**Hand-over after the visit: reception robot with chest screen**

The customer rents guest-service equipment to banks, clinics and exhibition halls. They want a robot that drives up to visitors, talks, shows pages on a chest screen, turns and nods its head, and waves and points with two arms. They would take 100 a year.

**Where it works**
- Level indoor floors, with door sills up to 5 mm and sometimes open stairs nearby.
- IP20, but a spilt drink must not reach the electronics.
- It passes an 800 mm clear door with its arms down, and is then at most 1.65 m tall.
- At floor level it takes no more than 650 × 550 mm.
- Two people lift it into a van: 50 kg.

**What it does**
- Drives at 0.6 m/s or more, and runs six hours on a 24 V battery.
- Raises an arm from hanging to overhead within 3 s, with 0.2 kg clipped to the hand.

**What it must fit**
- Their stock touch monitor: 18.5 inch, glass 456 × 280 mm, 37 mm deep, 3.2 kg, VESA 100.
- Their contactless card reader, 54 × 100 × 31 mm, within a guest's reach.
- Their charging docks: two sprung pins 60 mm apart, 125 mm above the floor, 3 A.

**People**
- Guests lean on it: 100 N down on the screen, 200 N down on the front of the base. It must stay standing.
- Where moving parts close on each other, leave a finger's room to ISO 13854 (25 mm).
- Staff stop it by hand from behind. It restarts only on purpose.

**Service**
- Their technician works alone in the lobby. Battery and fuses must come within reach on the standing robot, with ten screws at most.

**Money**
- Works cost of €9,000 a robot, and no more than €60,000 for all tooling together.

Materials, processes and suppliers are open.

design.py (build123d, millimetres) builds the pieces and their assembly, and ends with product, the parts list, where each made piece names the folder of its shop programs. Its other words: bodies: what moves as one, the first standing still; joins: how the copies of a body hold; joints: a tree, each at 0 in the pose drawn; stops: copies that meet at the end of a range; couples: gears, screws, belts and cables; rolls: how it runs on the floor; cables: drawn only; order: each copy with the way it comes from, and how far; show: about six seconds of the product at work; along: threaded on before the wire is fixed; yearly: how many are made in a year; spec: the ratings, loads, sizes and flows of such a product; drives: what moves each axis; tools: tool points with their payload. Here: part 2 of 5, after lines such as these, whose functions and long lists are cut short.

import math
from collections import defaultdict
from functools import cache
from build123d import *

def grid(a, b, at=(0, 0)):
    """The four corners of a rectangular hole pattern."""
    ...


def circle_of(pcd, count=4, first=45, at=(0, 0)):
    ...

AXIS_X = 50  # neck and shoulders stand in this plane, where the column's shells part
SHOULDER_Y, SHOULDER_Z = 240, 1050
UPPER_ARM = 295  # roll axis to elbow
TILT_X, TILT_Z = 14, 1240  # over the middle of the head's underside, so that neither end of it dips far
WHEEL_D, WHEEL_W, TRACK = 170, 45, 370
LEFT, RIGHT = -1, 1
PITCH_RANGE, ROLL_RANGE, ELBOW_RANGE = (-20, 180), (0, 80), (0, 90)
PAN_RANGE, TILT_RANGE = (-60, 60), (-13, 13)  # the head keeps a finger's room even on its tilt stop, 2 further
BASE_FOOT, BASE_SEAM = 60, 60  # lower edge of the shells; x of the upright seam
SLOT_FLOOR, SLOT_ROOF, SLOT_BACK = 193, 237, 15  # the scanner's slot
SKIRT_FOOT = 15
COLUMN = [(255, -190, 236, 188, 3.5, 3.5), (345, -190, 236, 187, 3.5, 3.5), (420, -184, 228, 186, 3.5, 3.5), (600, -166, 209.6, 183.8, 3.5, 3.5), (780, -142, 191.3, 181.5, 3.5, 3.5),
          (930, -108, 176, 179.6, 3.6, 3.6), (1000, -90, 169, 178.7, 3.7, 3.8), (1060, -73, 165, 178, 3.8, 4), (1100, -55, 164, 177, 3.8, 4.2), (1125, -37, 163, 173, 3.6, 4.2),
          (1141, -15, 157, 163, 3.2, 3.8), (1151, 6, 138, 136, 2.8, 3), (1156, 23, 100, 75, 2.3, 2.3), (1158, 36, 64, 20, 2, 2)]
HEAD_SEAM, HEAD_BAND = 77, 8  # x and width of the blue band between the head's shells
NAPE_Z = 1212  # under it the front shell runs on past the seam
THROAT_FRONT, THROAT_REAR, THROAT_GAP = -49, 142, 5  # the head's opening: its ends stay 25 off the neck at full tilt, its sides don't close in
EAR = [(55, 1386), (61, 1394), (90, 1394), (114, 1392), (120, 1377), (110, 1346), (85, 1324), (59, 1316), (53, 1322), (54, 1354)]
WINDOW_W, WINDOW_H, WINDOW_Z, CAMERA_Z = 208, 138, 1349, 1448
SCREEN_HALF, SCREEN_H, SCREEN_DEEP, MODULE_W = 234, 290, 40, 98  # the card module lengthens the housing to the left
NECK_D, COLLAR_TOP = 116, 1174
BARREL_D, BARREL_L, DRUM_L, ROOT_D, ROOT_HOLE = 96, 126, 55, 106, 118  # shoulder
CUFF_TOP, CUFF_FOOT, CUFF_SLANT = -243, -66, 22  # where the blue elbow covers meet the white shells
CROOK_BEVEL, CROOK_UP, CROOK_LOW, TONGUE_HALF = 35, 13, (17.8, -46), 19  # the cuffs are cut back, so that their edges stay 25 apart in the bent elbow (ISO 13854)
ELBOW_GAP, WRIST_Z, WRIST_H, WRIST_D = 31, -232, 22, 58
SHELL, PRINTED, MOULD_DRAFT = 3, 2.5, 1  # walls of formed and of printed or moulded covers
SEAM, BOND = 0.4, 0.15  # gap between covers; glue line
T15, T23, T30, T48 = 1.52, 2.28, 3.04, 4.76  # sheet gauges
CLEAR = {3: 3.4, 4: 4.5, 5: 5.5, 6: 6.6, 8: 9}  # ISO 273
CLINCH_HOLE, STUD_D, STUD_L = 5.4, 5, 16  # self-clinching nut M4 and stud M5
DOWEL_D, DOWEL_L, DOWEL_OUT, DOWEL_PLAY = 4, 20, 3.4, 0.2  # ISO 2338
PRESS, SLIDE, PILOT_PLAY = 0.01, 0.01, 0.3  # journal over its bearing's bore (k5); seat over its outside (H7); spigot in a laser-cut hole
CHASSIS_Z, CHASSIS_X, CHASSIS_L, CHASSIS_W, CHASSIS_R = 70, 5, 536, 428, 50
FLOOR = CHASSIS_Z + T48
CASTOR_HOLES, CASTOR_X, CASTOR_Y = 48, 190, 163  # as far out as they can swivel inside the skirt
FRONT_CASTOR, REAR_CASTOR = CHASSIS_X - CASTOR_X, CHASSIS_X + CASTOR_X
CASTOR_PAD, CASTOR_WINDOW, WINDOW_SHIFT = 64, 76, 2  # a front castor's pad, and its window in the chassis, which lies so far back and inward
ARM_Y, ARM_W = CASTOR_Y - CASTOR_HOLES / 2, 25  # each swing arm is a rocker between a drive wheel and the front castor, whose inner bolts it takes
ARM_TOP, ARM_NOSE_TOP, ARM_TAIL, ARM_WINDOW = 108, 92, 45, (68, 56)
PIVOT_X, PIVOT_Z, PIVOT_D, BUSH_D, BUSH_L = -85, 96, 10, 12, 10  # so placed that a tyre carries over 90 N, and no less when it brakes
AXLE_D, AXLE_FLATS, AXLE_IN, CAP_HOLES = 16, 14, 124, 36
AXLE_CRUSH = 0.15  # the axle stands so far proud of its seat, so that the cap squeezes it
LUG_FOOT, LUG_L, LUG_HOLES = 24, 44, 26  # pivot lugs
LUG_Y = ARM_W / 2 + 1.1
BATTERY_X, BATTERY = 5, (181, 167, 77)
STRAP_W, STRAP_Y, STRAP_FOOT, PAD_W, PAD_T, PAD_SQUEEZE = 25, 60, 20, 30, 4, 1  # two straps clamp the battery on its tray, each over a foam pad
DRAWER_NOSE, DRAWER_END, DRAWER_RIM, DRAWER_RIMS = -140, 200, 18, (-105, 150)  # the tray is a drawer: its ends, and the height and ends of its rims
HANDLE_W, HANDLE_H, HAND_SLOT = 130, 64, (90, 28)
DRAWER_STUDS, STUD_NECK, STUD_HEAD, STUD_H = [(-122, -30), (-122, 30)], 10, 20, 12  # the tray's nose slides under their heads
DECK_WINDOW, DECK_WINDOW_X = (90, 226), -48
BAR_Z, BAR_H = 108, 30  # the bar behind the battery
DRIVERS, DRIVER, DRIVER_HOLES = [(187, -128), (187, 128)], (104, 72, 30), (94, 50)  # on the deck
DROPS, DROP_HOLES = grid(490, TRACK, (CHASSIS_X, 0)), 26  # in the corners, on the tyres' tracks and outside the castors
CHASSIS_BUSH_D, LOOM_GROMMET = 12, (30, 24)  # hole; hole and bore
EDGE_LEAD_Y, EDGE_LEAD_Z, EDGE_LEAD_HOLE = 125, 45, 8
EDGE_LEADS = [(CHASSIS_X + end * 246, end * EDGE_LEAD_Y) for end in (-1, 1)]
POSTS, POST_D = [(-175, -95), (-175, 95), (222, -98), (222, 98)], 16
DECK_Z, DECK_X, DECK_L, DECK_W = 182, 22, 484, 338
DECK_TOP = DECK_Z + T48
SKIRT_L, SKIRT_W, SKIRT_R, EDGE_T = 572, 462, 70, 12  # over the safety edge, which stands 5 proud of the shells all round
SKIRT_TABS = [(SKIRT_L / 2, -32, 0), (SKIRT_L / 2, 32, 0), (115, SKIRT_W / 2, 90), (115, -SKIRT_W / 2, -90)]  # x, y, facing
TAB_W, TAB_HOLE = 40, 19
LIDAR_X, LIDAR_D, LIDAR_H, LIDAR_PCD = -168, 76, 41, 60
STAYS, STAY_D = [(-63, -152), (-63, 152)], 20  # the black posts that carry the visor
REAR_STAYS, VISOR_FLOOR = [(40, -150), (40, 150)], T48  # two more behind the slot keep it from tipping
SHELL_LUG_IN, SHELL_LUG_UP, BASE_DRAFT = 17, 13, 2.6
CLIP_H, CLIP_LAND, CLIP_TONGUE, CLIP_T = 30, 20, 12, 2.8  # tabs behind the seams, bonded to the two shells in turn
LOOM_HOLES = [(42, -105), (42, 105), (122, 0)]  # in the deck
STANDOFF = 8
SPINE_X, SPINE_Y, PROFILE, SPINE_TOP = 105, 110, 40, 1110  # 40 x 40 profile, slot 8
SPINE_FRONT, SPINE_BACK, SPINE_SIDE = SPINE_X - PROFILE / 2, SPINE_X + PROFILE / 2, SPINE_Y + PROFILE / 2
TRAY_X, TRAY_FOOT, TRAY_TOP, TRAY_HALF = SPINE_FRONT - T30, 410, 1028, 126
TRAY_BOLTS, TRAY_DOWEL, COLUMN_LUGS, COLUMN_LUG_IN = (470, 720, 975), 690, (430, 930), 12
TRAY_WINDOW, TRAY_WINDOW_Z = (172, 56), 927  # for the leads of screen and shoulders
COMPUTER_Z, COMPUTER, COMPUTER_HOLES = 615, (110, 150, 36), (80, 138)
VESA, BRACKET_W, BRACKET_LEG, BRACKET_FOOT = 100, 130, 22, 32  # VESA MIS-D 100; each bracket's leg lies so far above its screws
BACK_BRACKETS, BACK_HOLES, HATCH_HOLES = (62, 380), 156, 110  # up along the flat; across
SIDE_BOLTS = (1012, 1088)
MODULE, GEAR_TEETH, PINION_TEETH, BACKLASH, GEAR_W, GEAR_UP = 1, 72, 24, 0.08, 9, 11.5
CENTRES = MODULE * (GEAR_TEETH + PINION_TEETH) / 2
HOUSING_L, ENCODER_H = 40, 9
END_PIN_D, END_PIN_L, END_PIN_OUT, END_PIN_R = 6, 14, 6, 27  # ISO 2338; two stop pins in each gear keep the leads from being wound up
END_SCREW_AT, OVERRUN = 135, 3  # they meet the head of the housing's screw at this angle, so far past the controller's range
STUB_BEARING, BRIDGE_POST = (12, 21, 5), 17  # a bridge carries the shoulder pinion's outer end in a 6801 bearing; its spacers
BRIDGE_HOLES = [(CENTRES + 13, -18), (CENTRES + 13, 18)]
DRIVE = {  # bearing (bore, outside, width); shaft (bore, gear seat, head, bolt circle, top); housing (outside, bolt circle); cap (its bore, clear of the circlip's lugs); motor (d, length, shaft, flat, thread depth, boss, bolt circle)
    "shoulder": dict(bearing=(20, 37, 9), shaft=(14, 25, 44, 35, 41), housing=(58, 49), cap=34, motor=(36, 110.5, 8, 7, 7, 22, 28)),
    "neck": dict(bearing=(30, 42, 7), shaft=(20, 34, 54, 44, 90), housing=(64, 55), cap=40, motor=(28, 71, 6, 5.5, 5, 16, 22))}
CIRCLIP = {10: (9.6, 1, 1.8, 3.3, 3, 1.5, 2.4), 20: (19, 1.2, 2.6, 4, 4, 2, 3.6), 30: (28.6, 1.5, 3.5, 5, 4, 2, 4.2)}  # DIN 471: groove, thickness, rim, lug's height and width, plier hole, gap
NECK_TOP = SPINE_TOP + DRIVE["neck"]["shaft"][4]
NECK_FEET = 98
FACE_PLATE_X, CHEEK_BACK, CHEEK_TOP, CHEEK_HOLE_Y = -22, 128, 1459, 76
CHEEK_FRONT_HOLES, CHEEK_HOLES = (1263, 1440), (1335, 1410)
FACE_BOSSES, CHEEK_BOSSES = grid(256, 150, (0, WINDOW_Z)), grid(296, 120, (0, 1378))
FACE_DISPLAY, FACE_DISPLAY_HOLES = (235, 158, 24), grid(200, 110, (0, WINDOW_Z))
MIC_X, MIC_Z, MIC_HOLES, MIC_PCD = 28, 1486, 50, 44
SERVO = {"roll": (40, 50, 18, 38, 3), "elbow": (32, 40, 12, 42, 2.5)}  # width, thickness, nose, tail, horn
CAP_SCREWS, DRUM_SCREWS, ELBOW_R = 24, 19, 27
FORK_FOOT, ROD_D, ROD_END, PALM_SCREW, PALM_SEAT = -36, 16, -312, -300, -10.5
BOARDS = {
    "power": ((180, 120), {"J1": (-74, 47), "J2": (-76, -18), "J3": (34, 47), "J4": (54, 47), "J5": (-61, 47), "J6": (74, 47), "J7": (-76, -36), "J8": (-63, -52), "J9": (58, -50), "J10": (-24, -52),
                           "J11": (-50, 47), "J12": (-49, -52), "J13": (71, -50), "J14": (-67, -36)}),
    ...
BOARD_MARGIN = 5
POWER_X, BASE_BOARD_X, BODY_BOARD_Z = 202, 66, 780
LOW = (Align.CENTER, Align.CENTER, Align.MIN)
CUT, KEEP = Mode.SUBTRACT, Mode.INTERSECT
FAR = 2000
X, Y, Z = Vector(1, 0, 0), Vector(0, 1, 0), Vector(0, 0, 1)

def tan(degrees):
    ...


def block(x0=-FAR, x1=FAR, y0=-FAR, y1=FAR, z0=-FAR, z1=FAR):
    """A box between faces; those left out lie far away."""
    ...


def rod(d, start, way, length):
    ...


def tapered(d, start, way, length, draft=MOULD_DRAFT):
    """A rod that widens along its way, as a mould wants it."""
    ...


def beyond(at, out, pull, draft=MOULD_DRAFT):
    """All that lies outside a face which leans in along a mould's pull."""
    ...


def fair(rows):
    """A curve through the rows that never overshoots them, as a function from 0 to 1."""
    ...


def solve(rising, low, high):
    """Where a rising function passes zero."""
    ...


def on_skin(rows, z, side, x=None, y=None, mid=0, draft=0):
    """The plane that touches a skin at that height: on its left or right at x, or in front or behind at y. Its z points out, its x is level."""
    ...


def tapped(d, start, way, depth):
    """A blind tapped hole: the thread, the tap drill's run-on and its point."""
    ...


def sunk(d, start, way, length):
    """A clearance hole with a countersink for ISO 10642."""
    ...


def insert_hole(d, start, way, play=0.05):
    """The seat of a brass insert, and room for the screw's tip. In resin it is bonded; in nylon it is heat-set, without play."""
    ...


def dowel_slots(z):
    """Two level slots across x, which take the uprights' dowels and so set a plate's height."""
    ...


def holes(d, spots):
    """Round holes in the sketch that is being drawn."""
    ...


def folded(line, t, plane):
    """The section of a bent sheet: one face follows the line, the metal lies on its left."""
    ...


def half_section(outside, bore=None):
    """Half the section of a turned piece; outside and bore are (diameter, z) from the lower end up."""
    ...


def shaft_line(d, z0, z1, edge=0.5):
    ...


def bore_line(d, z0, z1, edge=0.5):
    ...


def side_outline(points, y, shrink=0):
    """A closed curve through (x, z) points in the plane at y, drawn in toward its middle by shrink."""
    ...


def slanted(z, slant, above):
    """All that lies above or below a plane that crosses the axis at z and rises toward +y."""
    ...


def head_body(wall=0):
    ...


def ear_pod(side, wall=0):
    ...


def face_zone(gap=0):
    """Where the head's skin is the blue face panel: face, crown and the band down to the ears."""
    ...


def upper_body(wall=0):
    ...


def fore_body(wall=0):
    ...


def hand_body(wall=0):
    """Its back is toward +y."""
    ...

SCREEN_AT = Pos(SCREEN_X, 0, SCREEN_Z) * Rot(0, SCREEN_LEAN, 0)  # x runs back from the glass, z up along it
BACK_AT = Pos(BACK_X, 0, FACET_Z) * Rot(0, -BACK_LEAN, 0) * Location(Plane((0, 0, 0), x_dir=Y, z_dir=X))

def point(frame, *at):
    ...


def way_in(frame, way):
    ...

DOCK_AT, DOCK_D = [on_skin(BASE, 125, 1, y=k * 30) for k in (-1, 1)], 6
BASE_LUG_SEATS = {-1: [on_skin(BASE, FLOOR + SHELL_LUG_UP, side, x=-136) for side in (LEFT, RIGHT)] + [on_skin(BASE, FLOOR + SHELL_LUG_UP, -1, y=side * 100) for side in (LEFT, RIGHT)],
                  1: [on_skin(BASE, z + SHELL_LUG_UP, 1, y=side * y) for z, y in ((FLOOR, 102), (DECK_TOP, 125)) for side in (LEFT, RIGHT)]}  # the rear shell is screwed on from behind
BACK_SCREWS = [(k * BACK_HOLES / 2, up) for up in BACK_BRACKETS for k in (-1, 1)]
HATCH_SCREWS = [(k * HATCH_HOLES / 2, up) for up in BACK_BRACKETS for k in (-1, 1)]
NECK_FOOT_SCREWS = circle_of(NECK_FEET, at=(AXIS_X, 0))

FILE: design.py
def make_neck_cover():
    foot = SPINE_TOP + T48
    with BuildPart() as cover:
        add(rod(NECK_D, (AXIS_X, 0, foot), Z, NECK_TOP - 2 - foot))
        add(rod(NECK_D - 2 * PRINTED, (AXIS_X, 0, foot), Z, NECK_TOP - 2 - PRINTED - foot), mode=CUT)  # its lid keeps fingers from the gears
        add([rod(DRIVE["neck"]["shaft"][2] + 2, (AXIS_X, 0, foot), Z, 100), *(rod(8, (x, y, foot), Z, 100) for x, y in NECK_FOOT_SCREWS)], mode=CUT)
        add([rod(16, (x, y, foot), Z, 4) for x, y in NECK_FOOT_SCREWS])
        add([rod(CLEAR[4], (x, y, foot), Z, 4) for x, y in NECK_FOOT_SCREWS], mode=CUT)
        add(block(AXIS_X, FAR, -17, 17, foot, foot + 20), mode=CUT)  # clears the pinion
    return cover.part


@cache
def head_outside():
    return head_body().fuse(ear_pod(LEFT), ear_pod(RIGHT))


@cache
def head_inside():
    return head_body(PRINTED).fuse(ear_pod(LEFT, PRINTED), ear_pod(RIGHT, PRINTED))


def neck_opening():
    with BuildPart() as opening:
        with BuildSketch(Plane.XY.offset(COLLAR_TOP)):
            with Locations(((THROAT_FRONT + THROAT_REAR) / 2, 0)):
                RectangleRounded(THROAT_REAR - THROAT_FRONT, NECK_D + 2 * THROAT_GAP, 10)
        extrude(amount=TILT_Z + 25 - COLLAR_TOP)
    return opening.part


def make_head_front_shell():
    with BuildPart() as room:
        add(head_inside())
        add([rod(12, (FACE_PLATE_X, y, z), -X, 60) for y, z in CHEEK_BOSSES], mode=CUT)
        add([block(FACE_PLATE_X - 12, FACE_PLATE_X, y, 1.2 * y, z - 4, z + 4) for y, z in CHEEK_BOSSES], mode=CUT)
    with BuildPart() as shell:
        add(head_outside())
        add(block(x0=HEAD_SEAM - SEAM / 2, z0=NAPE_Z - SEAM), mode=CUT)
        add(room.part, mode=CUT)
        add(face_zone(1.5 * SEAM), mode=CUT)
        add(neck_opening(), mode=CUT)
        add([s for y, z in CHEEK_BOSSES for s in insert_hole(3, (FACE_PLATE_X, y, z), -X)], mode=CUT)
    return shell.part


HEAD_REAR_SCREWS = [(side * CHEEK_HOLE_Y, z) for side in (LEFT, RIGHT) for z in CHEEK_HOLES]


def make_head_rear_shell():
    with BuildPart() as room:
        add(head_inside())
        add([rod(14, (CHEEK_BACK, y, z), X, 120) for y, z in HEAD_REAR_SCREWS], mode=CUT)
    with BuildPart() as shell:
        add(head_outside())
        add(block(x0=HEAD_SEAM + SEAM / 2, z0=NAPE_Z), mode=KEEP)
        add(room.part, mode=CUT)
        add(face_zone(1.5 * SEAM), mode=CUT)
        add(neck_opening(), mode=CUT)
        add([s for y, z in HEAD_REAR_SCREWS for s in (rod(CLEAR[4], (CHEEK_BACK, y, z), X, 5), rod(9, (CHEEK_BACK + 4, y, z), X, 120))], mode=CUT)
    return shell.part


MIC_SCREWS = [(MIC_X, -MIC_HOLES / 2), (MIC_X, MIC_HOLES / 2)]


def make_face_panel():
    glass = FACE_PLATE_X - FACE_DISPLAY[2] - 0.5
    with BuildPart() as room:
        add(head_body(PRINTED))
        add([rod(10, (FACE_PLATE_X, y, z), -X, 60) for y, z in FACE_BOSSES], mode=CUT)
        add([rod(9, (x, y, MIC_Z), Z, 30) for x, y in MIC_SCREWS], mode=CUT)
        add(block(-100, glass, -WINDOW_W / 2 - PRINTED, WINDOW_W / 2 + PRINTED, WINDOW_Z - WINDOW_H / 2 - PRINTED, WINDOW_Z + WINDOW_H / 2 + PRINTED), mode=CUT)
    with BuildPart() as panel:
        add(head_body())
        add(face_zone(SEAM), mode=KEEP)
        add(room.part, mode=CUT)
        with BuildSketch(Plane.YZ.offset(glass + 1)):
            with Locations((0, WINDOW_Z)):
                RectangleRounded(WINDOW_W, WINDOW_H, 3)
            with Locations((0, CAMERA_Z)):
                Circle(10)
        extrude(amount=-40, mode=CUT)
        add([s for y, z in FACE_BOSSES for s in insert_hole(3, (FACE_PLATE_X, y, z), -X)], mode=CUT)
        add([s for x, y in MIC_SCREWS for s in insert_hole(3, (x, y, MIC_Z), Z)], mode=CUT)
        add([rod(2.5, (x, y, MIC_Z), Z, 30) for x, y in circle_of(MIC_PCD, at=(MIC_X, 0))], mode=CUT)  # sound ports
    return panel.part


def make_ear():
    """A flat cap; the same piece serves both sides."""
    with BuildPart() as ear:
        extrude(Face(side_outline(EAR, 0)), amount=SHELL / 2, both=True)
    return ear.part


# The arm's covers: x lies fore and aft, +y is outward, the arm hangs along -z.
YOKE_IN = SERVO["roll"][1] / 2 + SERVO["roll"][4]
YOKE_OUT = YOKE_IN + T30


CAP_RIM, ROOT_FACE, ROOT_END, BOSS_D, BOSS_FLOOR = DRUM_L / 2 + 0.8, -37, -75, 9.6, 3
ROOT_OPENING, ROOT_OPENING_D = [(0, 33), (CAP_RIM, 30), (CAP_RIM, 25), (50, 20)], 95  # (x, z): the root's face ends in a land of 1 mm toward drum and barrel


def shoulder_body(wall=0):
    """The barrel round the roll axis, and its root in the column."""
    with BuildPart() as barrel:
        add(tapered(BARREL_D - 2 * wall - 1, (BARREL_L / 2 - wall, 0, 0), -X, BARREL_L / 2 + 10 - wall))
        fillet(barrel.edges().filter_by(GeomType.CIRCLE).sort_by(Axis.X)[-1], 30 - wall)
    with BuildPart() as root:
        add(rod(ROOT_D - 2 * wall, (0, 0, 0), -Y, 120))
        add(beyond((0, ROOT_FACE - wall, 0), Y, X), mode=CUT)
        fillet(root.edges().filter_by(GeomType.LINE, reverse=True).sort_by(Axis.Y)[-1], 8 - wall)
    return barrel.part + root.part


def cap_room():
    """All that lies under the cap: its hollow, and the room for drum and yoke."""
    with BuildPart() as room:
        add(shoulder_body(PRINTED))
        add([tapered(BOSS_D, (YOKE_OUT, 0, k * CAP_SCREWS), X, 50, 0.5) for k in (-1, 1)], mode=CUT)
        add(tapered(BARREL_D + 2, (CAP_RIM, 0, 0), -X, 50, 3))
        with BuildSketch(Plane.YZ.offset(YOKE_OUT + 0.5)):
            with Locations((-45, 0)):
                Rectangle(18, 50)
        extrude(amount=-50, taper=-3)
        with BuildSketch(Plane.XZ.offset(-ROOT_FACE)):
            Polygon(*((x, -z) for x, z in ROOT_OPENING), *ROOT_OPENING[::-1], align=None)
            Circle(ROOT_OPENING_D / 2, mode=KEEP)
        extrude(amount=2 * PRINTED)
    return room.part


def make_shoulder_cap():
    with BuildPart() as cap:
        add(shoulder_body())
        add([cap_room(), block(x1=SEAM / 2), beyond((0, ROOT_END, 0), -Y, X)], mode=CUT)
        for k in (-1, 1):
            add([rod(CLEAR[3], (YOKE_OUT, 0, k * CAP_SCREWS), X, BOSS_FLOOR), tapered(6.2, (YOKE_OUT + BOSS_FLOOR, 0, k * CAP_SCREWS), X, 50, 0.5)], mode=CUT)
    return cap.part


ARM_SEAM, ARM_END = 0.1, ELBOW_GAP + PRINTED + 0.2 - UPPER_ARM
SHUT_OFF, CROOK_WALL = 3, 1.8  # lean of the upper arm's end, along which its mould's cavity shuts on the core; the cuff's wall under it


def crook(x, z, way, wall=0, draft=0):
    """What is cut from a cuff's end in front and behind, from x outward; way is 1 if the elbow lies above it, -1 if below."""
    outs = {k: Vector(k * tan(CROOK_BEVEL), 0, way).normalized() for k in (-1, 1)}
    return [beyond(Vector(k * x, 0, z) - out * wall, out, Y, draft) & block(k * (x - wall), k * FAR) for k, out in outs.items()]


def upper_crook(wall=0, draft=0):
    return crook(CROOK_UP, ELBOW_GAP - UPPER_ARM, -1, wall, draft)


def lower_crook(wall=0):
    return crook(*CROOK_LOW, 1, wall)


def beside_drum(wall=0):
    """What is cut away on both sides of the drum, where the shoulder caps lie."""
    return [beyond((k * (DRUM_L / 2 - wall), 0, 0), X * k, Y) & beyond((0, 0, -BARREL_D / 2 - 1.5 - wall), Z, Y) for k in (-1, 1)]


def past_arm_end():
    """What is cut from the upper arm's lower end, inside the elbow's cuff."""
    return [beyond((0, 0, ARM_END), -Z, Y, SHUT_OFF), *upper_crook(CROOK_WALL + 0.2, SHUT_OFF)]


def upper_arm_room():
    with BuildPart() as room:
        add(upper_body(PRINTED))
        add(beside_drum(PRINTED), mode=CUT)
        add(rod(BARREL_D - 2 * PRINTED, (-60, 0, 0), X, 120))
        add([tapered(BOSS_D, (k * DRUM_SCREWS, SERVO["roll"][0] / 2, 0), Y, 40, 0.5) for k in (-1, 1)], mode=CUT)
    return room.part


def make_upper_arm_shell():
    """One half of the upper arm with its drum; the other is the same piece turned round."""
    seat = SERVO["roll"][0] / 2
    with BuildPart() as shell:
        add([upper_body(), rod(BARREL_D, (-DRUM_L / 2 - 1, 0, 0), X, DRUM_L + 2)])
        add([*beside_drum(), upper_arm_room(), block(y1=ARM_SEAM), *past_arm_end()], mode=CUT)
        for k in (-1, 1):
            add([rod(CLEAR[3], (k * DRUM_SCREWS, seat, 0), Y, BOSS_FLOOR), tapered(6.2, (k * DRUM_SCREWS, seat + BOSS_FLOOR, 0), Y, 40, 0.5)], mode=CUT)
    return shell.part


def make_upper_elbow_cover():
    """A cuff that holds the upper arm's halves, with a tongue round the elbow servo; its origin is the roll axis."""
    width, thick, nose, _, horn = SERVO["elbow"]
    floor = ELBOW_GAP - UPPER_ARM
    with BuildPart() as cover:
        add(upper_body(-2))
        add(slanted(CUFF_TOP, CUFF_SLANT, False), mode=KEEP)
        add([block(z1=floor), *upper_crook()], mode=CUT)
        add((upper_body(-BOND) & block(z0=floor + PRINTED)).cut(*upper_crook(CROOK_WALL)), mode=CUT)
        for grow, mode in ((0, Mode.ADD), (-PRINTED, CUT)):
            with BuildSketch(Plane.XZ):
                with Locations((0, -UPPER_ARM)):
                    Circle(ELBOW_R + grow)
                    Rectangle(2 * (TONGUE_HALF + grow), ELBOW_GAP + (TONGUE_HALF - CROOK_UP) * tan(CROOK_BEVEL) + 1, align=(Align.CENTER, Align.MIN))
            extrude(amount=thick / 2 - 2, both=True, mode=mode)
        add(Solid.make_cone(5, 12, ELBOW_R - nose, Plane((0, 0, -UPPER_ARM - nose), z_dir=-Z)) & rod(2 * ELBOW_R - 2, (0, -20, -UPPER_ARM), Y, 40))
        add(block(-width / 2 - 0.5, width / 2 + 0.5, -thick / 2 - horn - 3, thick / 2 + horn + 3, floor - 1, floor + 8), mode=CUT)
        add([rod(CLEAR[3], (0, 0, -UPPER_ARM - nose), -Z, 20), rod(6.4, (0, 0, -UPPER_ARM - nose - 5), -Z, 20)], mode=CUT)
    return cover.part


FORK_IN = SERVO["elbow"][1] / 2 + SERVO["elbow"][4]
FORK_CHEEK_W, FORK_UNDER = 30, FORK_FOOT - T30
SLEEVE_TOP = FORK_UNDER - 3
ELBOW_PLAY = 1.2  # between the lower cover's cheeks and the servo


def make_lower_elbow_cover():
    """Two cheeks over the forearm's fork, and a cuff for its sleeve; its origin is the elbow."""
    inside = SERVO["elbow"][1] / 2 + ELBOW_PLAY
    with BuildPart() as cheeks:
        with BuildSketch(Plane.XZ):
            Circle(ELBOW_R)
            Rectangle(2 * CROOK_LOW[0], ELBOW_GAP + 1, align=(Align.CENTER, Align.MAX))
        extrude(amount=FORK_IN + 7, both=True)
        add(block(y0=-inside, y1=inside), mode=CUT)
    with BuildPart() as cover:
        add(fore_body(-2))
        add(slanted(CUFF_FOOT, -CUFF_SLANT, True), mode=KEEP)
        add([block(z0=-ELBOW_GAP), *lower_crook()], mode=CUT)
        add((fore_body(-BOND) & block(z1=SLEEVE_TOP)).cut(*lower_crook(PRINTED)), mode=CUT)
        add(cheeks.part)
        add(block(-FORK_CHEEK_W / 2 - 0.3, FORK_CHEEK_W / 2 + 0.3, -FORK_IN - 5, FORK_IN + 5, FORK_UNDER, 40), mode=CUT)
        add(rod(ROD_D + 0.5, (0, 0, 0), -Z, 60), mode=CUT)
    return cover.part


def make_forearm_sleeve():
    with BuildPart() as sleeve:
        add(fore_body())
        add(block(z0=WRIST_Z - 8, z1=SLEEVE_TOP), mode=KEEP)
        add([fore_body(PRINTED), *lower_crook(PRINTED + BOND)], mode=CUT)
    return sleeve.part


def make_wrist_ring():
    with BuildPart() as ring:
        add(rod(WRIST_D, (0, 0, WRIST_Z), -Z, WRIST_H))
        fillet(ring.edges().filter_by(GeomType.CIRCLE), 2)
        add(fore_body(-BOND) & block(z0=WRIST_Z - 8), mode=CUT)
        add([rod(38, (0, 0, WRIST_Z), -Z, WRIST_H - 4), rod(ROD_D + 0.3, (0, 0, WRIST_Z), -Z, WRIST_H)], mode=CUT)
    return ring.part


PALM_TOP, SOCKET_D = -270, ROD_D + 6


def make_hand():
    with BuildPart() as room:
        add(hand_body(PRINTED))
        add(rod(SOCKET_D, (0, 0, WRIST_Z), -Z, WRIST_Z - ROD_END + 3), mode=CUT)
        add(block(-1.5, 1.5, 0, 40, ROD_END, WRIST_Z), mode=CUT)  # rib
    with BuildPart() as hand:
        add(hand_body())
        add(room.part, mode=CUT)
        add(block(y1=2, z1=PALM_TOP), mode=CUT)
        add(rod(SOCKET_D, (0, 0, PALM_TOP + 1), -Z, PALM_TOP - ROD_END + 4))
        add([rod(ROD_D + 0.2, (0, 0, WRIST_Z), -Z, WRIST_Z - ROD_END + 0.5), rod(CLEAR[4], (0, 0, PALM_SCREW), -Y, 20), block(y1=PALM_SEAT, z1=PALM_TOP - 15)], mode=CUT)
    return hand.part


def make_palm():
    with BuildPart() as room:
        add(hand_body(PRINTED))
        add(rod(12, (0, PALM_SEAT, PALM_SCREW), -Y, 30), mode=CUT)
    with BuildPart() as palm:
        add(hand_body())
        add(room.part, mode=CUT)
        add(block(y1=2, z1=PALM_TOP - 0.2), mode=KEEP)
        add([rod(CLEAR[4], (0, 0, PALM_SCREW), -Y, 20), rod(8.2, (0, PALM_SEAT - 4, PALM_SCREW), -Y, 20)], mode=CUT)
    return palm.part


LUG_MOUTH, LUG_OUT = Vector(-SHELL_LUG_UP * tan(BASE_DRAFT), 0, SHELL_LUG_UP), Vector(1, 0, tan(BASE_DRAFT)).normalized()


def make_shell_lug():
    """It is screwed to chassis or deck, with its face at x = 0. The front shell is bonded to four as it lies in place; the rear shell is screwed to four."""
    high = 2 * SHELL_LUG_UP
    with BuildPart() as lug:
        with BuildSketch(Plane.XZ):
            Polygon((0, 0), (-high * tan(BASE_DRAFT), high), (-12, high), (-12, 11), (-SHELL_LUG_IN - 7, 11), (-SHELL_LUG_IN - 7, 0), align=None)
        extrude(amount=12, both=True)
        add(insert_hole(4, (-SHELL_LUG_IN, 0, 0), Z, 0) + insert_hole(4, LUG_MOUTH, -LUG_OUT, 0), mode=CUT)
    return lug.part


def make_seam_clip():
    """Its land is bonded inside one shell, at z = 0; its tongue has a ramp, and slides behind the other."""
    half = CLIP_LAND / 2
    with BuildPart() as clip:
        with BuildSketch(Plane.XZ):
            Polygon((-half, 0), (-half, -CLIP_T), (half + CLIP_TONGUE, -CLIP_T), (half + CLIP_TONGUE, -1.6), (half + CLIP_TONGUE / 2, -0.45), (half - 1, -0.25), (half - 1, 0), align=None)
        extrude(amount=CLIP_H / 2, both=True)
    return clip.part


def make_column_lug():
    """It is screwed to the tray and reaches forward past the seam; the column's front shell is bonded to it at y = 0, as it lies in place."""
    reach = TRAY_X - AXIS_X
    with BuildPart() as lug:
        with BuildSketch():
            Polygon((-32, -1.2), (-6, -0.1), (-6, -3), (reach, -3), (reach, -COLUMN_LUG_IN - 7), (-14, -COLUMN_LUG_IN - 7), (-32, -6), align=None)
        extrude(amount=10, both=True)
        add(insert_hole(4, (reach, -COLUMN_LUG_IN, 0), -X, 0), mode=CUT)
    return lug.part


# ---------------------------------------------------------------- chassis
SIDES = (LEFT, RIGHT)
SKIRT_IN = EDGE_T + T30
SKIRTS = [Pos(CHASSIS_X, 0, 0) * Rot(0, 0, turn) for turn in (180, 0)]  # front and rear half
TABS = [half * Pos(x, y, 0) * Rot(0, 0, facing) * Pos(-SKIRT_IN, 0, CHASSIS_Z) for half in SKIRTS for x, y, facing in SKIRT_TABS]


def base_lug_at(seat, gap):
    out = Vector(seat.z_dir.X, seat.z_dir.Y, 0).normalized()
    return Location(Plane(seat.origin - out * (SHELL + gap + LUG_MOUTH.X) - Z * SHELL_LUG_UP, x_dir=out, z_dir=Z))


def seam_clips(rows, seam, heights, end, **skin):
    """The places of the clips on the front shell (end -1) or the rear one, on both sides."""
    seats = [on_skin(rows, z, side, x=seam + end * CLIP_LAND / 2, **skin) for z in heights[end] for side in SIDES]
    return [Location(Plane(seat.origin - seat.z_dir * (SHELL + BOND), x_dir=seat.x_dir * math.copysign(1, -end * seat.x_dir.X), z_dir=seat.z_dir)) for seat in seats]


BASE_LUGS = {end: [base_lug_at(seat, gap) for seat in BASE_LUG_SEATS[end]] for end, gap in ((-1, BOND), (1, 0.03))}
CHASSIS_LUGS, DECK_LUGS = BASE_LUGS[-1] + BASE_LUGS[1][:2], BASE_LUGS[1][2:]
PIVOT_LUGS = [Pos(PIVOT_X, side * y, FLOOR) * Rot(0, 0, 90 + side * 90) for side in SIDES for y in (ARM_Y - LUG_Y, ARM_Y + LUG_Y + T30)]  # their feet point inward
SPINES = [(SPINE_X, side * SPINE_Y) for side in SIDES]
STRAP_HALF = BATTERY[0] / 2 + 0.5 + T15
STRAP_STUDS = grid(2 * STRAP_HALF + STRAP_FOOT, 2 * STRAP_Y, (BATTERY_X, 0))
FOOT_HOLE = 24  # deck angles


def xy(frame, *at):
    p = point(frame, *at)
    return p.X, p.Y


def board_holes(name):
    length, width = BOARDS[name][0]
    middle = [(0, side * (width / 2 - BOARD_MARGIN)) for side in SIDES] if name == "power" else []  # where fuses and plugs are pushed in
    return grid(length - 2 * BOARD_MARGIN, width - 2 * BOARD_MARGIN) + middle


BOARD_AT = {"power": Pos(POWER_X, 0, DECK_TOP + STANDOFF) * Rot(0, 0, 90), "base": Pos(BASE_BOARD_X, 0, DECK_TOP + STANDOFF) * Rot(0, 0, 90),
            "body": Location(Plane((SPINE_FRONT + STANDOFF, 0, BODY_BOARD_Z), x_dir=Y, z_dir=X))}


def make_chassis_plate():
    with BuildPart() as plate:
        with BuildSketch(Plane.XY.offset(CHASSIS_Z)):
            with Locations((CHASSIS_X, 0)):
                RectangleRounded(CHASSIS_L, CHASSIS_W, CHASSIS_R)
            with Locations(*((0, side * (TRACK / 2 + 25)) for side in SIDES)):
                RectangleRounded(WHEEL_D + 12, 100, 8, mode=CUT)  # wheels
            with Locations(*((0, side * ARM_Y) for side in SIDES)):
                RectangleRounded(*ARM_WINDOW, 8, mode=CUT)  # axle caps
            with Locations(*((FRONT_CASTOR + WINDOW_SHIFT, side * (CASTOR_Y - WINDOW_SHIFT)) for side in SIDES)):
                RectangleRounded(CASTOR_WINDOW, CASTOR_WINDOW, 3, mode=CUT)  # front castors
            add(holes(CLEAR[8], SPINES) + holes(CLEAR[6], POSTS) + holes(CLEAR[5], DRAWER_STUDS), mode=CUT)
            add(holes(CLEAR[4], [xy(at, -SHELL_LUG_IN, 0, 0) for at in CHASSIS_LUGS]), mode=CUT)
            add(holes(CHASSIS_BUSH_D, DROPS + EDGE_LEADS), mode=CUT)  # leads of drop sensors and safety edges
            add(holes(CLEAR[6], [at for side in SIDES for at in grid(CASTOR_HOLES, CASTOR_HOLES, (REAR_CASTOR, side * CASTOR_Y))]), mode=CUT)
            add(holes(5, [xy(at, -TAB_HOLE, 0, 0) for at in TABS] + [xy(at, k * LUG_HOLES / 2, LUG_FOOT - 6, 0) for at in PIVOT_LUGS for k in (-1, 1)]), mode=CUT)
            add(holes(3, [(x, y + k * DROP_HOLES / 2) for x, y in DROPS for k in (-1, 1)]), mode=CUT)
        extrude(amount=T48)
    return plate.part


def make_deck_plate():
    with BuildPart() as plate:
        with BuildSketch(Plane.XY.offset(DECK_Z)) as outline:
            with Locations((DECK_X, 0)):
                Rectangle(DECK_L, DECK_W)
            fillet(outline.vertices().group_by(Axis.X)[0], 50)
            fillet(outline.vertices().group_by(Axis.X)[-1], 12)
            lugs = [xy(at, -SHELL_LUG_IN, 0, 0) for at in DECK_LUGS]
            with Locations(*lugs):
                RectangleRounded(26, 28, 5)  # ears for the rear shell's lugs
            add(holes(CLEAR[4], lugs) + holes(4, [at for driver in DRIVERS for at in grid(*DRIVER_HOLES, driver)]), mode=CUT)
            with Locations(*SPINES):
                RectangleRounded(PROFILE + 1, PROFILE + 1, 2, mode=CUT)
            with Locations((DECK_WINDOW_X, 0)):
                RectangleRounded(*DECK_WINDOW, 10, mode=CUT)
            add(holes(LOOM_GROMMET[0], LOOM_HOLES) + holes(16, [(LIDAR_X, 0)]), mode=CUT)
            add(holes(CLEAR[5], STAYS + REAR_STAYS) + holes(CLEAR[3], circle_of(LIDAR_PCD, at=(LIDAR_X, 0))), mode=CUT)
            add(holes(CLEAR[6], [(SPINE_X, side * (SPINE_SIDE + FOOT_HOLE)) for side in SIDES]), mode=CUT)
            add(holes(3, [xy(BOARD_AT[name], *at, 0) for name in ("power", "base") for at in board_holes(name)]), mode=CUT)
        extrude(amount=T48)
        add([s for x, y in POSTS for s in sunk(6, (x, y, DECK_TOP), -Z, T48)], mode=CUT)
    return plate.part


def post_lines(d, length):
    return shaft_line(d, 0, length), None


def make_post(d, length, thread):
    with BuildPart() as post:
        revolve(half_section(*post_lines(d, length)), Axis.Z)
        add(tapped(thread, (0, 0, 0), Z, 2.5 * thread) + tapped(thread, (0, 0, length), -Z, 2.5 * thread), mode=CUT)
    return post.part


def make_deck_post():
    return make_post(POST_D, DECK_Z - FLOOR, 6)


def make_visor_stay():
    return make_post(STAY_D, SLOT_ROOF - DECK_TOP, 5)


def make_deck_angle():
    with BuildPart() as angle:
        extrude(folded([(0, 42), (0, 0), (34, 0)], T30, Plane.YZ), amount=16, both=True)
        add([rod(CLEAR[6], (0, FOOT_HOLE, 0), Z, 5), rod(CLEAR[6], (0, 0, 28), Y, 5)], mode=CUT)
    return angle.part


AXLE_Z = WHEEL_D / 2
CAP_SEAT = AXLE_Z - AXLE_FLATS / 2 + AXLE_CRUSH
ARM_NOSE, ARM_HEEL, ARM_WAIST = FRONT_CASTOR - CASTOR_PAD / 2, FRONT_CASTOR + CASTOR_PAD / 2, PIVOT_Z - 12
ARM_TAPS = [(x, z) for middle, apart, z in ((0, CAP_HOLES, CAP_SEAT), (FRONT_CASTOR, CASTOR_HOLES, FLOOR)) for x in (middle - apart / 2, middle + apart / 2)]


def make_swing_arm():
    """The front castor's pad lies under its nose, the wheel's axle in its tail; between them it arches over the pivot lug's foot."""
    arch, ramp = LUG_L / 2 + 4, 12
    blends = [(ARM_HEEL + 4, CAP_SEAT), (PIVOT_X - arch, ARM_WAIST), (PIVOT_X + arch, ARM_WAIST)]
    with BuildPart() as arm:
        with BuildSketch(Plane.XZ) as side:
            Polygon((ARM_NOSE, FLOOR), (ARM_HEEL, FLOOR), blends[0], (PIVOT_X - arch - ramp, CAP_SEAT), *blends[1:], (PIVOT_X + arch + ramp, CAP_SEAT), (ARM_TAIL, CAP_SEAT),
                    (ARM_TAIL, ARM_NOSE_TOP), (CAP_HOLES / 2 + 10, ARM_TOP), (PIVOT_X - arch, ARM_TOP), (ARM_HEEL, ARM_NOSE_TOP), (ARM_NOSE, ARM_NOSE_TOP), align=None)
            fillet([side.vertices().sort_by_distance((*at, 0))[0] for at in (*blends, (ARM_HEEL, ARM_NOSE_TOP))], 7)
            with Locations((PIVOT_X, PIVOT_Z)):
                Circle(BUSH_D / 2, mode=CUT)
        extrude(amount=ARM_W / 2, both=True)
        with BuildSketch(Plane.XZ):
            with Locations((0, AXLE_Z + AXLE_FLATS / 2)):
                RectangleRounded(AXLE_D + 0.1, 40, 3.5, align=(Align.CENTER, Align.MAX))
        extrude(amount=ARM_W, both=True, mode=CUT)
        add([rod(6, (x, 0, z), Z, ARM_TOP - z) for x, z in ARM_TAPS], mode=CUT)
    return arm.part


def make_castor_pad():
    """It backs a front castor's plate, where that reaches out from under the swing arm."""
    with BuildPart() as pad:
        with BuildSketch():
            RectangleRounded(CASTOR_PAD, CASTOR_PAD, 5)
            with GridLocations(CASTOR_HOLES, CASTOR_HOLES, 2, 2):
                Circle(CLEAR[6] / 2, mode=CUT)
        extrude(amount=T48)
    return pad.part


def make_axle_cap():
    with BuildPart() as cap:
        with BuildSketch():
            RectangleRounded(CAP_HOLES + 20, ARM_W, 3)
            with GridLocations(CAP_HOLES, 0, 2, 1):
                Circle(CLEAR[6] / 2, mode=CUT)
        extrude(amount=T48)
    return cap.part


def make_pivot_lug():
    with BuildPart() as lug:
        extrude(folded([(0, PIVOT_Z - FLOOR + 12), (0, 0), (LUG_FOOT, 0)], T30, Plane.YZ), amount=LUG_L / 2, both=True)
        fillet(lug.edges().filter_by(Axis.Y).group_by(Axis.Z)[-1], 10)
        add([rod(PIVOT_D, (0, -1, PIVOT_Z - FLOOR), Y, 5), *(rod(CLEAR[5], (k * LUG_HOLES / 2, LUG_FOOT - 6, 0), Z, 5) for k in (-1, 1))], mode=CUT)
    return lug.part


PIN_GRIP = 2 * (LUG_Y + T30) + 0.3


def pivot_pin_lines():
    d, (groove, clip) = PIVOT_D - 0.04, CIRCLIP[PIVOT_D][:2]
    return [(15, -3), (16, -2.5), (16, 0), (d, 0), (d, PIN_GRIP), (groove, PIN_GRIP), (groove, PIN_GRIP + clip + 0.1), (d, PIN_GRIP + clip + 0.1), (d, PIN_GRIP + 3), (d - 1.6, PIN_GRIP + 3.8)], None


def turned(outside, bore):
    with BuildPart() as piece:
        revolve(half_section(outside, bore), Axis.Z)
    return piece.part


def make_pivot_pin():
    return turned(*pivot_pin_lines())


def drawer_stud_lines():
    """The underside of its head is coned, and draws the tray's nose down."""
    neck = T23 + 0.3
    return [(STUD_NECK - 0.6, 0), (STUD_NECK, 0.3), (STUD_NECK, neck), (STUD_HEAD - 5, neck), (STUD_HEAD, neck + 1.5), (STUD_HEAD, STUD_H - 0.5), (STUD_HEAD - 1, STUD_H)], None


def make_drawer_stud():
    with BuildPart() as stud:
        revolve(half_section(*drawer_stud_lines()), Axis.Z)
        add(tapped(5, (0, 0, 0), Z, 7), mode=CUT)
    return stud.part

def make_battery_tray():
    """A drawer with two rims and a handle. It runs on the chassis, between the uprights; flared slots in its nose find the studs."""
    half, slot = BATTERY[1] / 2 + 0.5 + T23, STUD_NECK + 0.5
    front, back = DRAWER_RIMS
    with BuildPart() as tray:
        with BuildSketch():
            edge = [(DRAWER_NOSE, HANDLE_W / 2 - 10), (front, half - 8), (back, half - 8), (DRAWER_END - 20, HANDLE_W / 2)]
            Polygon(*((x, -y) for x, y in edge), *edge[::-1], align=None)
            for x, y in DRAWER_STUDS:
                with Locations((x + STUD_NECK / 2, y)):
                    SlotOverall(40, slot, align=(Align.MAX, Align.CENTER), mode=CUT)
                Polygon((DRAWER_NOSE, y - slot / 2 - 6), (DRAWER_NOSE + 10, y - slot / 2), (DRAWER_NOSE + 10, y + slot / 2), (DRAWER_NOSE, y + slot / 2 + 6), align=None, mode=CUT)
        extrude(amount=T23)
        extrude(folded([(-half, DRAWER_RIM), (-half, 0), (half, 0), (half, DRAWER_RIM)], T23, Plane.YZ.offset(front)), amount=back - front, dir=X)
        extrude(folded([(DRAWER_END - 30, 0), (DRAWER_END, 0), (DRAWER_END, HANDLE_H)], T23, Plane.XZ), amount=HANDLE_W / 2, both=True)
        fillet(tray.edges().filter_by(Axis.X).group_by(Axis.Z)[-1], 12)
        with BuildSketch(Plane.YZ.offset(DRAWER_END)):
            with Locations((0, HANDLE_H - 14 - HAND_SLOT[1] / 2)):
                SlotOverall(*HAND_SLOT)
        extrude(amount=-T23, mode=CUT)
        add([rod(STUD_D, (x, y, 0), Z, T23) for x, y in STRAP_STUDS], mode=CUT)
    return tray.part


def make_battery_pad():
    with BuildPart() as pad:
        Box(BATTERY[0] - 10, PAD_W, PAD_T, align=LOW)
    return pad.part


def make_battery_strap():
    """Its nuts are tightened on the bench, and so squeeze the pad."""
    high, toe = PAD_T - PAD_SQUEEZE + BATTERY[2] + T15, STRAP_HALF + STRAP_FOOT
    with BuildPart() as strap:
        line = [(toe, T15), (STRAP_HALF, T15), (STRAP_HALF, high), (-STRAP_HALF, high), (-STRAP_HALF, T15), (-toe, T15)]
        extrude(folded(line, T15, Plane.XZ), amount=STRAP_W / 2, both=True)
        add([rod(CLEAR[5], (k * (STRAP_HALF + STRAP_FOOT / 2), 0, 0), Z, 5) for k in (-1, 1)], mode=CUT)
    return strap.part


def make_battery_bar():
    """Screwed to the uprights from behind, it bears on the straps and holds the tray against its studs; without it the tray draws out to the rear."""
    face, half, out = BATTERY_X + STRAP_HALF, SPINE_Y - PROFILE / 2 - 1.5, SPINE_Y + 12
    with BuildPart() as bar:
        line = [(SPINE_BACK, out), (SPINE_BACK, half), (face, half), (face, -half), (SPINE_BACK, -half), (SPINE_BACK, -out)]
        extrude(folded(line, T15, Plane.XY.offset(BAR_Z)), amount=BAR_H / 2, both=True)
        add([rod(CLEAR[6], (SPINE_BACK, side * SPINE_Y, BAR_Z), X, 5) for side in SIDES], mode=CUT)
    return bar.part


def half_ring(inset, thick, z0, z1, gap=0):
    with BuildPart() as ring:
        with BuildSketch(Plane.XY.offset(z0)):
            RectangleRounded(SKIRT_L - 2 * inset, SKIRT_W - 2 * inset, SKIRT_R - inset)
            RectangleRounded(SKIRT_L - 2 * (inset + thick), SKIRT_W - 2 * (inset + thick), SKIRT_R - inset - thick, mode=CUT)
        extrude(amount=z1 - z0)
        add(block(x0=gap / 2), mode=KEEP)
    return ring.part


def make_skirt_band():
    """Two are butt-welded to a ring, which bridges the wheels from tab to tab."""
    with BuildPart() as band:
        add(half_ring(EDGE_T, T30, SKIRT_FOOT + 2, BASE_FOOT - 1))
        add(rod(EDGE_LEAD_HOLE, (0, EDGE_LEAD_Y, EDGE_LEAD_Z), X, SKIRT_L), mode=CUT)
    return band.part


def make_skirt_tab():
    with BuildPart() as tab:
        extrude(folded([(0, -32), (0, 0), (-TAB_HOLE - 8, 0)], T30, Plane.XZ), amount=TAB_W / 2, both=True)
        add(rod(CLEAR[5], (-TAB_HOLE, 0, 0), -Z, 5), mode=CUT)
    return tab.part


DOCK_STUD = 14


def dock_contact_lines():
    return [(DOCK_D - 1.4, -DOCK_STUD), (DOCK_D, 0.7 - DOCK_STUD), (DOCK_D, -2), (4.7, -2), (4.7, 0), (20, 0), (20, 2), (17, 3.5)], None


def make_dock_contact():
    return turned(*dock_contact_lines())


# ---------------------------------------------------------------- spine
SLOT_MOUTH, SLOT_LIP, SLOT_WIDE, SLOT_DEEP = 8.2, 4.3, 20, 12.2


def profile_outline():
    """40 x 40 with four 8 mm slots, and the voids in its four corners."""
    h, m, w, lip, floor = PROFILE / 2, SLOT_MOUTH / 2, SLOT_WIDE / 2, PROFILE / 2 - SLOT_LIP, PROFILE / 2 - SLOT_DEEP
    side = [(h, 2 - h), (h, -m), (lip, -m), (lip, -w), (lip - 2.5, -w), (floor, -4.6), (floor, 4.6), (lip - 2.5, w), (lip, w), (lip, m), (h, m), (h, h - 2)]
    turns = [lambda x, y: (x, y), lambda x, y: (-y, x), lambda x, y: (-x, -y), lambda x, y: (y, -x)]
    voids = [[turn(*p) for p in grid(5, 5, (15, 15))[:2] + grid(5, 5, (15, 15))[:1:-1]] for turn in turns]
    return [turn(*p) for turn in turns for p in side], voids


def spine_dowels(side):
    """The face and the height of each dowel: for the tray, the back brackets and the shoulder plate."""
    return [(-X, TRAY_DOWEL), *((X, back_bracket_dowel(up)) for up in BACK_BRACKETS), (Y * side, SHOULDER_Z)]


def upright_dowel_holes():
    """Each hole's mouth and its way in; the shoulder's is on both sides, so that one piece serves left and right."""
    return [(out * PROFILE / 2 + Z * (z - FLOOR), -out) for out, z in spine_dowels(LEFT) + spine_dowels(RIGHT)[-1:]]


def make_upright():
    outline, voids = profile_outline()
    length = SPINE_TOP - FLOOR
    with BuildPart() as upright:
        with BuildSketch():
            Polygon(*outline, align=None)
            add([Face(Wire.make_polygon(void[::-1])) for void in voids], mode=CUT)
            Circle(3.4, mode=CUT)
        extrude(amount=length)
        add([rod(8, (0, 0, 0), Z, 22), rod(8, (0, 0, length), -Z, 22)], mode=CUT)
        add([rod(DOWEL_D, mouth, way, PROFILE / 2) for mouth, way in upright_dowel_holes()], mode=CUT)
    return upright.part


def column_lug_y(z):
    return fair(COLUMN)(solve(lambda p: fair(COLUMN)(p)[0] - z, 0, 1))[3] - SHELL - BOND


def screen_bracket_line(end):
    """Foot on the tray, leg, and flange behind the screen, as (x, z); end is 1 for the upper one. Foot and flange hang down, clear of the driver."""
    corner, tip = (point(SCREEN_AT, SCREEN_DEEP, 0, end * VESA / 2 + up) for up in (BRACKET_LEG, -10))
    return [(TRAY_X, corner.Z - BRACKET_FOOT), (TRAY_X, corner.Z), (corner.X, corner.Z), (tip.X, tip.Z)]


def bracket_feet(end):
    return [(k * VESA / 2, screen_bracket_line(end)[0][1] + 10) for k in (-1, 1)]


def make_screen_bracket(end):
    with BuildPart() as bracket:
        extrude(folded(screen_bracket_line(end), T23, Plane.XZ), amount=BRACKET_W / 2, both=True)
        add([rod(STUD_D, (TRAY_X, y, z), -X, 5) for y, z in bracket_feet(end)], mode=CUT)
        add([rod(CLEAR[4], point(SCREEN_AT, SCREEN_DEEP, k * VESA / 2, end * VESA / 2), way_in(SCREEN_AT, X), 5) for k in (-1, 1)], mode=CUT)
    return bracket.part


def make_upper_screen_bracket():
    return make_screen_bracket(1)


def make_lower_screen_bracket():
    return make_screen_bracket(-1)


def back_bracket_line(up):
    """Foot on the uprights, leg, and flange inside the column's back, as (x, z)."""
    corner, tip = point(BACK_AT, 0, up - 18, -SHELL), point(BACK_AT, 0, up + 10, -SHELL)
    return [(SPINE_BACK + T23, corner.Z - 46), (SPINE_BACK + T23, corner.Z), (corner.X, corner.Z), (tip.X, tip.Z)]


def back_bracket_bolt(up):
    return back_bracket_line(up)[0][1] + 23


def back_bracket_dowel(up):
    return back_bracket_line(up)[0][1] + 8


def make_back_bracket(up):
    line = back_bracket_line(up)
    with BuildPart() as bracket:
        extrude(folded(line, T23, Plane.XZ), amount=SPINE_Y + 12, both=True)
        add([block(x0=SPINE_BACK + 14, y0=side * (BACK_HOLES / 2 + 9), y1=side * FAR) for side in SIDES], mode=CUT)
        add([rod(CLEAR[6], (SPINE_BACK, side * SPINE_Y, back_bracket_bolt(up)), X, 5) for side in SIDES] + dowel_slots(back_bracket_dowel(up)), mode=CUT)
        add([rod(CLINCH_HOLE, point(BACK_AT, x, up, 0), way_in(BACK_AT, -Z), 8) for x, y in BACK_SCREWS + HATCH_SCREWS if y == up], mode=CUT)
    return bracket.part


def make_lower_back_bracket():
    return make_back_bracket(BACK_BRACKETS[0])


def make_upper_back_bracket():
    return make_back_bracket(BACK_BRACKETS[1])


def make_tray():
    with BuildPart() as tray:
        with BuildSketch(Plane.YZ.offset(TRAY_X)) as outline:
            with Locations((0, (TRAY_FOOT + TRAY_TOP) / 2)):
                Rectangle(2 * TRAY_HALF, TRAY_TOP - TRAY_FOOT)
            for z in COLUMN_LUGS:
                with Locations((0, z)):
                    Rectangle(2 * (column_lug_y(z) - 4), 40)
            fillet(outline.vertices(), 5)
            with Locations((0, TRAY_WINDOW_Z)):
                RectangleRounded(*TRAY_WINDOW, 8, mode=CUT)
            with Locations((0, 480)):
                RectangleRounded(150, 90, 15, mode=CUT)
            add(holes(CLEAR[6], [(side * SPINE_Y, z) for side in SIDES for z in TRAY_BOLTS]), mode=CUT)
            add(holes(CLEAR[4], [(side * (column_lug_y(z) - COLUMN_LUG_IN), z) for side in SIDES for z in COLUMN_LUGS]), mode=CUT)
            add(holes(CLEAR[5], bracket_feet(1) + bracket_feet(-1)), mode=CUT)
            add(holes(CLINCH_HOLE, grid(*COMPUTER_HOLES, (0, COMPUTER_Z))) + holes(3, [(y, z + BODY_BOARD_Z) for y, z in board_holes("body")]), mode=CUT)
        extrude(amount=T30)
        add(dowel_slots(TRAY_DOWEL), mode=CUT)
    return tray.part


# ---------------------------------------------------------------- neck and shoulder drives; z = 0 is the inner face of their plate, +z points out, the motor stands at +x
def housing_screws(kind):
    """The first is a cap screw, whose head is the end stop; the others are countersunk."""
    return circle_of(DRIVE[kind]["housing"][1], first=END_SCREW_AT)


def end_pins(kind, side=RIGHT):
    """Where the stop pins for the lower and the upper end of the range stand in the gear."""
    span = PITCH_RANGE if kind == "shoulder" else PAN_RANGE
    screw, touch = DRIVE[kind]["housing"][1] / 2, (END_PIN_D + HEAD_D["ISO4762"][4]) / 2
    apart = math.degrees(math.acos((END_PIN_R ** 2 + screw ** 2 - touch ** 2) / (2 * END_PIN_R * screw)))
    return [circle_of(2 * END_PIN_R, 1, END_SCREW_AT - side * (end + way * (OVERRUN + apart)))[0] for end, way in zip(span, (-1, 1))]


def end_pin_holes(kind):
    """The shoulder's gear has a pair for each side."""
    return end_pins(kind) + (end_pins(kind, LEFT) if kind == "shoulder" else [])


def drive_seat(kind):
    """The holes that a plate has for a drive: plain, then countersunk."""
    size, (proud, *flush) = DRIVE[kind], housing_screws(kind)
    plain = [rod(size["bearing"][1] + 4 + PILOT_PLAY, (0, 0, 0), Z, T48), rod(size["motor"][5] + PILOT_PLAY, (CENTRES, 0, 0), Z, T48), rod(CLEAR[4], (*proud, 0), Z, T48)]
    return plain + [s for d, spots in ((4, flush), (3, circle_of(size["motor"][6], at=(CENTRES, 0)))) for x, y in spots for s in sunk(d, (x, y, T48), -Z, T48)]


DRIVE_AT = {side: Location(Plane((AXIS_X, side * SPINE_SIDE, SHOULDER_Z), x_dir=-X, z_dir=Y * side)) for side in SIDES}
NECK_AT = Pos(AXIS_X, 0, SPINE_TOP)


def make_shoulder_plate():
    """Symmetric about the shoulder's height, so one piece serves both sides."""
    with BuildPart() as plate:
        with BuildSketch() as outline:
            Polygon((AXIS_X - SPINE_BACK, -50), (10, -50), (CENTRES + 22, -26), (CENTRES + 22, 26), (10, 50), (AXIS_X - SPINE_BACK, 50), align=None)
            fillet(outline.vertices(), 6)
            add(holes(CLEAR[6], [(AXIS_X - SPINE_X, z - SHOULDER_Z) for z in SIDE_BOLTS]) + holes(4, BRIDGE_HOLES), mode=CUT)
            add(holes(DOWEL_D + DOWEL_PLAY, [(AXIS_X - SPINE_X, 0)]), mode=CUT)
        extrude(amount=T48)
        add(drive_seat("shoulder"), mode=CUT)
    return plate.part


BRIDGE_Z, BRIDGE_SEAT = T48 + BRIDGE_POST, STUB_BEARING[1] - PRESS  # reamed M7


def make_pinion_bridge():
    """Its ball bearing, without play, takes two thirds of the tooth force: the level arm leaves 45 N on the gearbox, which bears 60 at mid-shaft. It is aligned on the pinion's stub, then tightened."""
    with BuildPart() as bridge:
        with BuildSketch(Plane.XY.offset(BRIDGE_Z)) as outline:
            Polygon((CENTRES - 16, -14), (CENTRES + 10, -26), (CENTRES + 20, -26), (CENTRES + 20, 26), (CENTRES + 10, 26), (CENTRES - 16, 14), align=None)
            fillet(outline.vertices(), 5)
            add(holes(BRIDGE_SEAT, [(CENTRES, 0)]) + holes(CLEAR[4], BRIDGE_HOLES), mode=CUT)
        extrude(amount=T48)
    return bridge.part


def make_neck_plate():
    with BuildPart() as plate:
        with BuildSketch() as outline:
            back = SPINE_BACK - AXIS_X
            Polygon((back, -SPINE_SIDE), (back, SPINE_SIDE), (25, SPINE_SIDE), (-62, 50), (-62, -50), (25, -SPINE_SIDE), align=None)
            fillet(outline.vertices(), 8)
            add(holes(CLEAR[8], [(x - AXIS_X, y) for x, y in SPINES]) + holes(4, circle_of(NECK_FEET)), mode=CUT)
        extrude(amount=T48)
        add(drive_seat("neck"), mode=CUT)
    return plate.part


def housing_lines(kind):
    seat, outside = DRIVE[kind]["bearing"][1], DRIVE[kind]["housing"][0]
    return ([*shaft_line(outside, -HOUSING_L, 0), (seat + 4, 0), (seat + 4, 2.5), (seat + 3, 3)],
            [(seat + 1, -HOUSING_L), (seat + SLIDE, 0.5 - HOUSING_L), (seat + SLIDE, -1), (seat - 3, -1), (seat - 3, 3)])


def make_housing(kind):
    with BuildPart() as housing:
        revolve(half_section(*housing_lines(kind)), Axis.Z)
        add([s for x, y in circle_of(DRIVE[kind]["housing"][1]) for s in tapped(4, (x, y, 0), -Z, 10)], mode=CUT)
        add([s for x, y in circle_of(DRIVE[kind]["housing"][1]) for s in tapped(3, (x, y, -HOUSING_L), Z, 8)], mode=CUT)
    return housing.part


SHAFT_END, PILOT_H = -HOUSING_L - T23 - ENCODER_H - 1, 2.5


def shaft_lines(kind):
    (journal, _, _), (bore, seat, head, _, top) = DRIVE[kind]["bearing"], DRIVE[kind]["shaft"]
    groove, clip = CIRCLIP[journal][:2]
    d, slot, under = journal + PRESS, -HOUSING_L - clip - 0.1, GEAR_UP + GEAR_W
    return ([(d - 1.6, SHAFT_END), (d, SHAFT_END + 0.8), (d, slot), (groove, slot), (groove, -HOUSING_L), (d, -HOUSING_L), (d, -1), (seat - 1.05, -1), (seat - 0.05, -0.5),
             (seat - 0.05, under), *shaft_line(head, under, top), (bore + 6, top), (bore + 6, top + PILOT_H - 0.5), (bore + 5, top + PILOT_H)], bore_line(bore, SHAFT_END, top + PILOT_H))


def make_shaft(kind):
    pcd, top = DRIVE[kind]["shaft"][3:]
    with BuildPart() as shaft:
        revolve(half_section(*shaft_lines(kind)), Axis.Z)
        add([s for x, y in circle_of(pcd, first=0) for s in tapped(4, (x, y, GEAR_UP + GEAR_W), Z, 9)], mode=CUT)
        add([s for x, y in circle_of(pcd) for s in tapped(4, (x, y, top), -Z, 9)], mode=CUT)
    return shaft.part


def spacer_lines(kind):
    journal, _, width = DRIVE[kind]["bearing"]
    return shaft_line(journal + 4, width - HOUSING_L, -1 - width, 0.3), bore_line(journal + 0.2, width - HOUSING_L, -1 - width, 0.3)


def sleeve_lines(kind):
    """It lies between the outer rings, so that the cap holds both."""
    _, seat, width = DRIVE[kind]["bearing"]
    return shaft_line(seat - 0.1, width - HOUSING_L, -1 - width, 0.3), bore_line(seat - 3, width - HOUSING_L, -1 - width, 0.3)


def make_bearing_cap(kind):
    with BuildPart() as cap:
        with BuildSketch(Plane.XY.offset(-HOUSING_L)):
            Circle(DRIVE[kind]["housing"][0] / 2)
            Circle(DRIVE[kind]["cap"] / 2, mode=CUT)
            with PolarLocations(DRIVE[kind]["housing"][1] / 2, 4, 45):
                Circle(CLEAR[3] / 2, mode=CUT)
        extrude(amount=-T23)
    return cap.part


def gear_lines(kind):
    return [(MODULE * (GEAR_TEETH + 2), z) for z in (GEAR_UP, GEAR_UP + GEAR_W)], bore_line(DRIVE[kind]["shaft"][1], GEAR_UP, GEAR_UP + GEAR_W)
